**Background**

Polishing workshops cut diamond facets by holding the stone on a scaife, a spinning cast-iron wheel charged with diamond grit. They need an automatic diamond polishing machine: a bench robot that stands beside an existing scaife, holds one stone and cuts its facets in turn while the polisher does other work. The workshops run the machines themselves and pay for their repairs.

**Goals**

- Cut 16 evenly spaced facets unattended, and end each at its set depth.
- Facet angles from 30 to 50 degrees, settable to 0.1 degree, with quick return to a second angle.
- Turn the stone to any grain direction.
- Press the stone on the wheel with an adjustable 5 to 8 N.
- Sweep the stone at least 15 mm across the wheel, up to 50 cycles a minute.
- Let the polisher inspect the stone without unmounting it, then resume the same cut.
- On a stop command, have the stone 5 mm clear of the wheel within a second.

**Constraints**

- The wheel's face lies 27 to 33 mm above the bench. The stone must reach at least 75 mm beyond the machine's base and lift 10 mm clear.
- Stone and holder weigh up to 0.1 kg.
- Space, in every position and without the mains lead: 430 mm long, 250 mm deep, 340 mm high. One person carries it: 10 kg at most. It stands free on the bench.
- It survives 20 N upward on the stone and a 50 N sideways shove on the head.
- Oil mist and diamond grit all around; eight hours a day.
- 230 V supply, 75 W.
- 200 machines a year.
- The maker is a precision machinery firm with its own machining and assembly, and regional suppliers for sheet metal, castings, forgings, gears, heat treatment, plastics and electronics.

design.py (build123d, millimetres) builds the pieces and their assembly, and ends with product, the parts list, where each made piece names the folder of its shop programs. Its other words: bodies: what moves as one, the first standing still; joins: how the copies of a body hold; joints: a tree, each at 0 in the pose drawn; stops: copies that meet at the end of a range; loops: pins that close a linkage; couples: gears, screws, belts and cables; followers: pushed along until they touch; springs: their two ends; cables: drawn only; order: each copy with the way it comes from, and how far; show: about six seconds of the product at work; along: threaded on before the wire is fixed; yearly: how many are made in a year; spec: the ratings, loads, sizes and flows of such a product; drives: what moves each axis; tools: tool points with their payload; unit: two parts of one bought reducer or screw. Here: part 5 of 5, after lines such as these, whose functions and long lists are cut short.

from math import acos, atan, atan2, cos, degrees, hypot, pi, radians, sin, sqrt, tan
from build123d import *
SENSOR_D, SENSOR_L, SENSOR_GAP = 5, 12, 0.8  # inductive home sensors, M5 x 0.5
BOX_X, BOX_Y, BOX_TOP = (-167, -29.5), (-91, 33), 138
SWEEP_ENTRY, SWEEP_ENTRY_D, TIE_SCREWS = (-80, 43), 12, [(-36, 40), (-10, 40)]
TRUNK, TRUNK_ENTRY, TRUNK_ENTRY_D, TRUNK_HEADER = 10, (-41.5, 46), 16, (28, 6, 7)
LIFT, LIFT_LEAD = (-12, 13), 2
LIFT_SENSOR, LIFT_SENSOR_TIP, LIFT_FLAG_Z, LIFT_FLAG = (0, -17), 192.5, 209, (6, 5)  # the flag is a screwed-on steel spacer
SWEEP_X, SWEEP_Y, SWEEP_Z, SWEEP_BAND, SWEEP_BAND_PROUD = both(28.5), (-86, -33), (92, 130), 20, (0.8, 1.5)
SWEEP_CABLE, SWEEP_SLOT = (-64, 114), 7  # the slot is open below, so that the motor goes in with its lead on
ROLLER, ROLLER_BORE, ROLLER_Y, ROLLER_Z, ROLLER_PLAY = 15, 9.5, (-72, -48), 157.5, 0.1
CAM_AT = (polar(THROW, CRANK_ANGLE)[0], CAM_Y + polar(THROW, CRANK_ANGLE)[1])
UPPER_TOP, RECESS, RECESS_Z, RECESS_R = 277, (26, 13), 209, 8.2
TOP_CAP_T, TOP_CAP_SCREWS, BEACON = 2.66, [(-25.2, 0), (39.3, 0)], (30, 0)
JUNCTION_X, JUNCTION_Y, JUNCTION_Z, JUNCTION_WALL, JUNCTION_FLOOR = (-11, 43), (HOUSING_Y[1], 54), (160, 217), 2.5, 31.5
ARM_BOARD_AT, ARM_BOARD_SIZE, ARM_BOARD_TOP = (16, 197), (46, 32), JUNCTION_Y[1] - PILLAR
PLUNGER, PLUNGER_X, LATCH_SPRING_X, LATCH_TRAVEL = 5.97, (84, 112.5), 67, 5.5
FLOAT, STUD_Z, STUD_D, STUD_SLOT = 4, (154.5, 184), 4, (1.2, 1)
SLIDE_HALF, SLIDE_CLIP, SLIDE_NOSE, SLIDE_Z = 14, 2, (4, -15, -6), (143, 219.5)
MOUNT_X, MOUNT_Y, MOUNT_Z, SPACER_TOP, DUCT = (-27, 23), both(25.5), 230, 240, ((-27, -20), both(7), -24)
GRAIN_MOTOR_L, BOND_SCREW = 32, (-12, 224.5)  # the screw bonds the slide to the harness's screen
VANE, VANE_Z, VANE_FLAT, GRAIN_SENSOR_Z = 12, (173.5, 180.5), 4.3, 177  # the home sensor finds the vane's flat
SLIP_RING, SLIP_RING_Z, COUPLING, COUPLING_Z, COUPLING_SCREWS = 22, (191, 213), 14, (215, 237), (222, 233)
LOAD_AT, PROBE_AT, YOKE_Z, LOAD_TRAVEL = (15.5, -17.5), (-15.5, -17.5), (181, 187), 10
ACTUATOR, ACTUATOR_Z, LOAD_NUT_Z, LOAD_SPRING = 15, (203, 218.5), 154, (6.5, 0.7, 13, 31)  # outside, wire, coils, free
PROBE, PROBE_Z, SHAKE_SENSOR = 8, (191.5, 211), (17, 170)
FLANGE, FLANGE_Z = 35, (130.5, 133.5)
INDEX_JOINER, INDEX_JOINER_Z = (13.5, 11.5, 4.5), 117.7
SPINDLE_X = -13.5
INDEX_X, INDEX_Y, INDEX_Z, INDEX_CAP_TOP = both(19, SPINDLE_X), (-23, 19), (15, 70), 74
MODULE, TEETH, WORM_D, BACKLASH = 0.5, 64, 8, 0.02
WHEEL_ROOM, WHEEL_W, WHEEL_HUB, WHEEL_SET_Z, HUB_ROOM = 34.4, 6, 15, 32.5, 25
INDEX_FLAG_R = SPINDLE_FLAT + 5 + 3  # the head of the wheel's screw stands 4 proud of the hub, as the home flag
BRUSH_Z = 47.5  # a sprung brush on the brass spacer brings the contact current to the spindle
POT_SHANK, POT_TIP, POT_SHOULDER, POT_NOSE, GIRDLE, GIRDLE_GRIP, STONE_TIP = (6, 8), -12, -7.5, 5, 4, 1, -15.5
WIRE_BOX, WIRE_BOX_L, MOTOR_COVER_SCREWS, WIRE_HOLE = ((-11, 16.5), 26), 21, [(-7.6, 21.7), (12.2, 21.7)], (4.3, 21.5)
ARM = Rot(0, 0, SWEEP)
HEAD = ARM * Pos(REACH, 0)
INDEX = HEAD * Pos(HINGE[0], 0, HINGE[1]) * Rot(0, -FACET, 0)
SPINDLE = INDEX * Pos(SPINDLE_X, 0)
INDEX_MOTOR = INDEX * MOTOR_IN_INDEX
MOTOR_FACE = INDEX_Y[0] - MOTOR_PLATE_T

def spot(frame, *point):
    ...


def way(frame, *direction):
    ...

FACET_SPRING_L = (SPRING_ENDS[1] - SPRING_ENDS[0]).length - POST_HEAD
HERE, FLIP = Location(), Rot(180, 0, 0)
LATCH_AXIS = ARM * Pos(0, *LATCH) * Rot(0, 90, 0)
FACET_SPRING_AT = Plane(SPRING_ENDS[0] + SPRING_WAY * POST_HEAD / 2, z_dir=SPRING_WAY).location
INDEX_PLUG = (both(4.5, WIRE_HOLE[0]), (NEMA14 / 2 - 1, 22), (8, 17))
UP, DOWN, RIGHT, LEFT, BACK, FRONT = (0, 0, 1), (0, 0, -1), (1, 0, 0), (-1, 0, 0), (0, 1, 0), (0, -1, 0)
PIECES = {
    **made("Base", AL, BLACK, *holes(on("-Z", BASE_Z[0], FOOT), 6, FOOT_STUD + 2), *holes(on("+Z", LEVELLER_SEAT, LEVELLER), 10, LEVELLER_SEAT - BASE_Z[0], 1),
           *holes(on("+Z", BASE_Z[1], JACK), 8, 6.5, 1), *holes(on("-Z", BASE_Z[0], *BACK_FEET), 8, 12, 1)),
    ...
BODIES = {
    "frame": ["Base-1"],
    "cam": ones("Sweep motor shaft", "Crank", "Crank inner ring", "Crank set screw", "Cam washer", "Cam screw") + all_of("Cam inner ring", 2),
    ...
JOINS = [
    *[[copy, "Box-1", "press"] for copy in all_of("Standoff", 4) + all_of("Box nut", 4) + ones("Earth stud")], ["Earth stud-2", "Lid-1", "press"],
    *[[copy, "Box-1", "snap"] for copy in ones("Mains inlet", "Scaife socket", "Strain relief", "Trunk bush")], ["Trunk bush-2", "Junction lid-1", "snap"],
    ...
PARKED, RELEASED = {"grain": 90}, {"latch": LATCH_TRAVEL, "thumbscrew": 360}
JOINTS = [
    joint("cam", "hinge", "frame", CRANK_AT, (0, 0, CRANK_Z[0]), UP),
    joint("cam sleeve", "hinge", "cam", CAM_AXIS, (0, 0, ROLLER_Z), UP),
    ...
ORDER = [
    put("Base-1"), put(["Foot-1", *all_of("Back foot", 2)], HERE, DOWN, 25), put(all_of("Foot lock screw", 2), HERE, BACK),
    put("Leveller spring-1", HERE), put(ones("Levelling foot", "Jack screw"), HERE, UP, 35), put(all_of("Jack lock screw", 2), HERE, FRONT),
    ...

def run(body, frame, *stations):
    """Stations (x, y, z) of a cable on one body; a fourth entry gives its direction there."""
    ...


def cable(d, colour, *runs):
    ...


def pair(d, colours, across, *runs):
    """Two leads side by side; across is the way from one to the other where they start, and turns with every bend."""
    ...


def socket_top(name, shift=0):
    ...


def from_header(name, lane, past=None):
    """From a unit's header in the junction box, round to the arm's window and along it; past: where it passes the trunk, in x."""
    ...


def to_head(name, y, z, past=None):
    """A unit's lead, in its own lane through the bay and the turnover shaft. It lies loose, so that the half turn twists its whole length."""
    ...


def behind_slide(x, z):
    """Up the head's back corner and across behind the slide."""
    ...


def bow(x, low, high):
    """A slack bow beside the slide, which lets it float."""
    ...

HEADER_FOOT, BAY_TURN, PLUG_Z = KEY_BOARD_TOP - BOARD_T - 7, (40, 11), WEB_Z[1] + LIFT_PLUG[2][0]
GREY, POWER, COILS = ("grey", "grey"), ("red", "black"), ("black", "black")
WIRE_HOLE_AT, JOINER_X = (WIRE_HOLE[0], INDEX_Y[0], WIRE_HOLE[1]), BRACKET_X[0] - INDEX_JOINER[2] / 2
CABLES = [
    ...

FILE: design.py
    cable(5, "black", run("frame", HERE, (*socket_top("Sweep"), UP), (-52, -61, 70, UP), (-68, -66, 86, LEFT), (-85, -71, 69, (0, -0.2, -1)), (-70, -77, 51, (0.85, -0.2, -0.5)), (BOX_X[1] - 8, *SWEEP_ENTRY, RIGHT),
                          (BOX_X[1] + 4, *SWEEP_ENTRY, RIGHT), (-14, -79, 43.5), (6, -78, 48), (20, -76, 55), (34, -73, 68.5), (43, -71, 85), (46, -68.5, 98, (0, 0.2, 1)),
                          (41.5, -65.5, 109.5, (-0.7, 0.2, 0.7)), (SWEEP_X[1] + 0.8, *SWEEP_CABLE, LEFT))),

    # behind the column the trunk hangs in one wide bow, which takes up the lift and the sweep
    cable(TRUNK, "black", run("frame", HERE, (*socket_top("Trunk"), UP), (*socket_top("Trunk")[:2], 80, UP), (-69, -33, 113, (0.8, -0.6, 0)), (-43.5, -53, 81, DOWN),
                              (-43.5, -20, 48, BACK), (TRUNK_ENTRY[0], BOX_Y[1] - 6, TRUNK_ENTRY[1], BACK), (TRUNK_ENTRY[0], BOX_Y[1] + 5, TRUNK_ENTRY[1], BACK),
                              (-38, 66, 58, (0.2, 0.7, 0.7))),
          run("lift", ARM, (12.5, 88, 185, (0.2, -0.7, 0.7)), (ARM_BOARD_AT[0], JUNCTION_Y[1] + 6, ARM_BOARD_AT[1], FRONT),
              (ARM_BOARD_AT[0], ARM_BOARD_TOP + TRUNK_HEADER[2], ARM_BOARD_AT[1], FRONT))),
    *pair(1.6, COILS, RIGHT, from_header("Lift motor", (24.3, 171), past=4), run("lift", ARM, (24.5, 0, 182, UP), (24.5, 0, PLUG_Z, UP))),
    *pair(1, POWER, RIGHT, from_header("Beacon", (34.5, 171), past=29), run("lift", ARM, (32.5, 0, 182, UP), (32.5, 0, 250, UP), (*BEACON, UPPER_TOP - 9, UP))),
    cable(1.5, "black", from_header("Lift home", (24.3, 166)), run("lift", ARM, (21, -3, 168), (14.8, -12.3, 172), (6, -17, 174.5, LEFT),
                                                                   (*LIFT_SENSOR, LIFT_SENSOR_TIP - SENSOR_L, UP))),

    *pair(1.6, GREY, RIGHT, to_head("Slip ring", 1.8, 2.2), run("turnover", HEAD, (-16.5, 8, 176, (0, 0.75, 0.65))),
          run("slide", HEAD, (-20, 9, SLIP_RING_Z[1] - 4, FRONT), (-SLIP_RING / 2, 0, SLIP_RING_Z[1] - 4, RIGHT))),
    *pair(1.4, COILS, RIGHT, to_head("Grain motor", -1.5, 2.8, past=25), bow(-20, 177, 213), run("slide", HEAD, (-22.5, 1.5, SLIDE_Z[1] + 2, UP), (DUCT[2], 0, SPACER_TOP + 1, UP))),
    cable(1, "green", to_head("Grain motor", -0.3, 0.6, past=27), bow(-18.3, 179, 215),
          run("slide", HEAD, (-21.5, 0.5, SLIDE_Z[1] + 1.5, (-0.3, -0.2, 1)), (MOUNT_X[0] + 1.5, 0, BOND_SCREW[1], LEFT), (MOUNT_X[0] - 0.5, 0, BOND_SCREW[1], LEFT),
              (MOUNT_X[0] - 3.8, -3.6, BOND_SCREW[1], FRONT), (MOUNT_X[0] - 0.6, BOND_SCREW[0] + 2.8, BOND_SCREW[1], (0.6, -1, 0)))),
    cable(1.5, "black", to_head("Grain home", -2, -1.8), run("turnover", HEAD, (-19.5, -10, 159, (0, -0.8, -0.6))),
          run("slide", HEAD, (-5, -23.8, GRAIN_SENSOR_Z, RIGHT), (0, -VANE / 2 - SENSOR_GAP - SENSOR_L, GRAIN_SENSOR_Z, BACK))),
    cable(1.5, "black", to_head("Probe", -3, 0.8), run("turnover", HEAD, (-19.5, -6, 171, UP), (-17, -7, 211, UP), (PROBE_AT[0], -12.3, 216.3, FRONT), (*PROBE_AT, PROBE_Z[1], DOWN))),
    *pair(1.2, COILS, RIGHT, to_head("Load", 2.8, -0.6, past=8), run("turnover", HEAD, (-19, 10, 162.5, BACK)), behind_slide(-18.5, 201.5),
          run("turnover", HEAD, (16.5, 13, 205), (16.5, -2, 214, FRONT), (16, LOAD_AT[1] + ACTUATOR / 2, 214.5, FRONT))),
    cable(1.5, "black", to_head("Vibration", 1.4, -2.4), run("turnover", HEAD, (-17, 10, 160.5, BACK)), behind_slide(-16, 196),
          run("turnover", HEAD, (16.5, 22, 188, DOWN), (SHAKE_SENSOR[0], 21.5, SHAKE_SENSOR[1] + 4.4, DOWN))),

    *pair(1.6, GREY, BACK, run("grain", HEAD, (4.3, 0, SLIP_RING_Z[0], (-0.6, 0, -0.8)), (0, 0, VANE_Z[1], DOWN), (0, 0, FLANGE_Z[1] + 2, DOWN),
                               (-6.5, 0, FLANGE_Z[0] - 1, LEFT), (JOINER_X, 0, INDEX_JOINER_Z + INDEX_JOINER[1] / 2, DOWN))),
    cable(1.2, "black", run("grain", HEAD, (JOINER_X, 5, INDEX_JOINER_Z - INDEX_JOINER[1] / 2, (0, 0.7, -0.7)), (-15, 19, 103.5, (-0.35, 0.8, -0.45))),
          run("facet", INDEX, (SPINDLE_X + 4, 29.5, BRUSH_Z + 5, (-0.6, 0, -0.8)), (SPINDLE_X, INDEX_Y[1] + 1, BRUSH_Z, FRONT))),
    # this lead's loop gives the slack for all facet angles
    cable(3, "black", run("grain", HEAD, (JOINER_X, INDEX_JOINER[0] / 2, INDEX_JOINER_Z + 4, (-0.3, 1, 0)), (-19, 16, 112.5, (-0.25, 0, -1)), (-20, 6, 103, FRONT)),
          run("facet", INDEX_MOTOR, (*WIRE_HOLE_AT, FRONT), (WIRE_HOLE[0], MOTOR_FACE - INDEX_PLUG[2][0], WIRE_HOLE[1] - 0.8, FRONT))),
    cable(1.2, "black", run("facet", INDEX, (SPINDLE_X, INDEX_FLAG_R + SENSOR_GAP + SENSOR_L, WHEEL_SET_Z, BACK), (-7, 29, 30, (1, 0, -0.3)), (8, 17, 24, FRONT), (8, -12, 24, FRONT),
                            (17, -20, 32), (22, -18, 47)),
          run("facet", INDEX_MOTOR, (WIRE_HOLE[0] + 1.4, INDEX_Y[0], WIRE_HOLE[1] - 1.3, FRONT), (WIRE_HOLE[0] + 2, MOTOR_FACE - INDEX_PLUG[2][0], WIRE_HOLE[1] - 1.3, FRONT))),
]


product = {
    "name": "Automatic diamond polishing machine",
    "yearly": 200,
    "pieces": PIECES,
    "bodies": BODIES,
    "joins": JOINS,
    "joints": JOINTS,
    "stops": [
        {"joint": "lift", "at": LIFT[0], "between": ["Lift stop pin-1", "Mast-1"]},
        {"joint": "lift", "at": LIFT[1], "between": ["Lift stop pin-1", "Mast-1"]},
        {"joint": "latch", "at": 0, "between": ["Plunger-1", "Latch socket-1"]},
        {"joint": "latch", "at": LATCH_TRAVEL, "between": ["Plunger-1", "Arm housing-1"]},
        {"joint": "turnover", "at": 0, "between": ["Datum pin-1", "Tangent screw-1"]},
        {"joint": "turnover", "at": 180, "between": ["Turnover stop pin-1", "Arm housing-1"]},
        {"joint": "slide", "at": 0, "between": ["Stop stud-1", "Front plate-1"]},
        {"joint": "slide", "at": FLOAT, "between": ["Stop stud-1", "Front plate-1"]},
    ],
    # the slot is the gap between the two rollers
    "loops": [{"between": ["sweep", "cam"], "type": "slot", "at": [*CAM_AT, ROLLER_Z], "axis": UP, "along": way(ARM, *BACK)}],
    "couples": [
        {"follows": "lift screw", "drive": "lift", "ratio": 360 / LIFT_LEAD, "between": ["Lift screw-1", "Lift nut-1"], "unit": True},
        {"follows": "worm", "drive": "index", "ratio": -TEETH, "between": ["Worm-1", "Worm wheel-1"]},
    ],
    "followers": [
        {"joint": "facet", "between": ["Index housing-1", "Angle micrometer thimble-1", "Preset micrometer thimble-1"], "toward": -1},
    ],
    "springs": [
        {"copy": "Latch spring-1", "from": ["lift", spot(LATCH_AXIS, 0, 0, LATCH_SPRING_X)], "to": ["latch", spot(LATCH_AXIS, 0, 0, PLUNGER_X[0])]},
        {"copy": "Counter spring-1", "from": ["load", spot(HEAD, *LOAD_AT, LOAD_NUT_Z + 0.5)], "to": ["slide", spot(HEAD, *LOAD_AT, YOKE_Z[0])]},
        {"copy": "Facet spring-1", "from": ["facet", FACET_SPRING_AT.position], "to": ["grain", spot(FACET_SPRING_AT, 0, 0, FACET_SPRING_L)]},
    ],
    "drives": [
        {"joint": "cam", "by": ["Sweep motor-1", "Sweep motor shaft-1"], "rated": 0.4, "peak": 0.8, "speed": 360},
        {"joint": "lift", "by": ["Lift motor-1", "Lift screw-1"], "rated": 120, "peak": 250, "speed": 10},
        {"joint": "load", "by": ["Load actuator-1", "Load rod-1"], "rated": 16, "peak": 20, "speed": 5},
        {"joint": "grain", "by": ["Grain motor-1", "Grain rotor-1"], "rated": 0.25, "peak": 0.3, "speed": 180},
        {"joint": "index", "by": ["Index motor-1", "Index rotor-1"], "rated": 1, "peak": 2, "speed": 48},
    ],
    "tools": [{"on": "Pot-1", "at": spot(SPINDLE, 0, 0, STONE_TIP), "payload_kg": 0.1}],
    "cables": CABLES,
    "order": ORDER,
    "show": [
        {"move": {"lift": LIFT[0], "grain": 70, "load": 6}, "seconds": 1},
        {"move": {"cam": 720, "slide": 2}, "seconds": 1.6, "steady": True},
        {"move": {"lift": LIFT[1], "slide": 0}, "seconds": 0.6},
        {"move": {"index": 22.5, "grain": -110}, "seconds": 0.8},
        {"move": {"lift": LIFT[0]}, "seconds": 0.6},
        {"move": {"cam": 1080, "slide": 2}, "seconds": 0.8, "steady": True},
        {"move": {"lift": LIFT[1], "slide": 0, "load": 0, "index": 45, **PARKED, **RELEASED}, "seconds": 0.8},
        {"move": {"turnover": 180}, "seconds": 1},
        {"move": {"turnover": 0}, "seconds": 0.8},
        {"move": {"lift": 0, "grain": 0, "latch": 0, "thumbscrew": 0}, "seconds": 0.6},
    ],
    "spec": {"grams": 9600, "size": [385, 246, 284], "volts": 230, "watts": 75,
             "loads": [{"on": "Pot-1", "newtons": 20, "way": UP}, {"on": "Head housing-1", "newtons": 50, "way": FRONT}]},
}
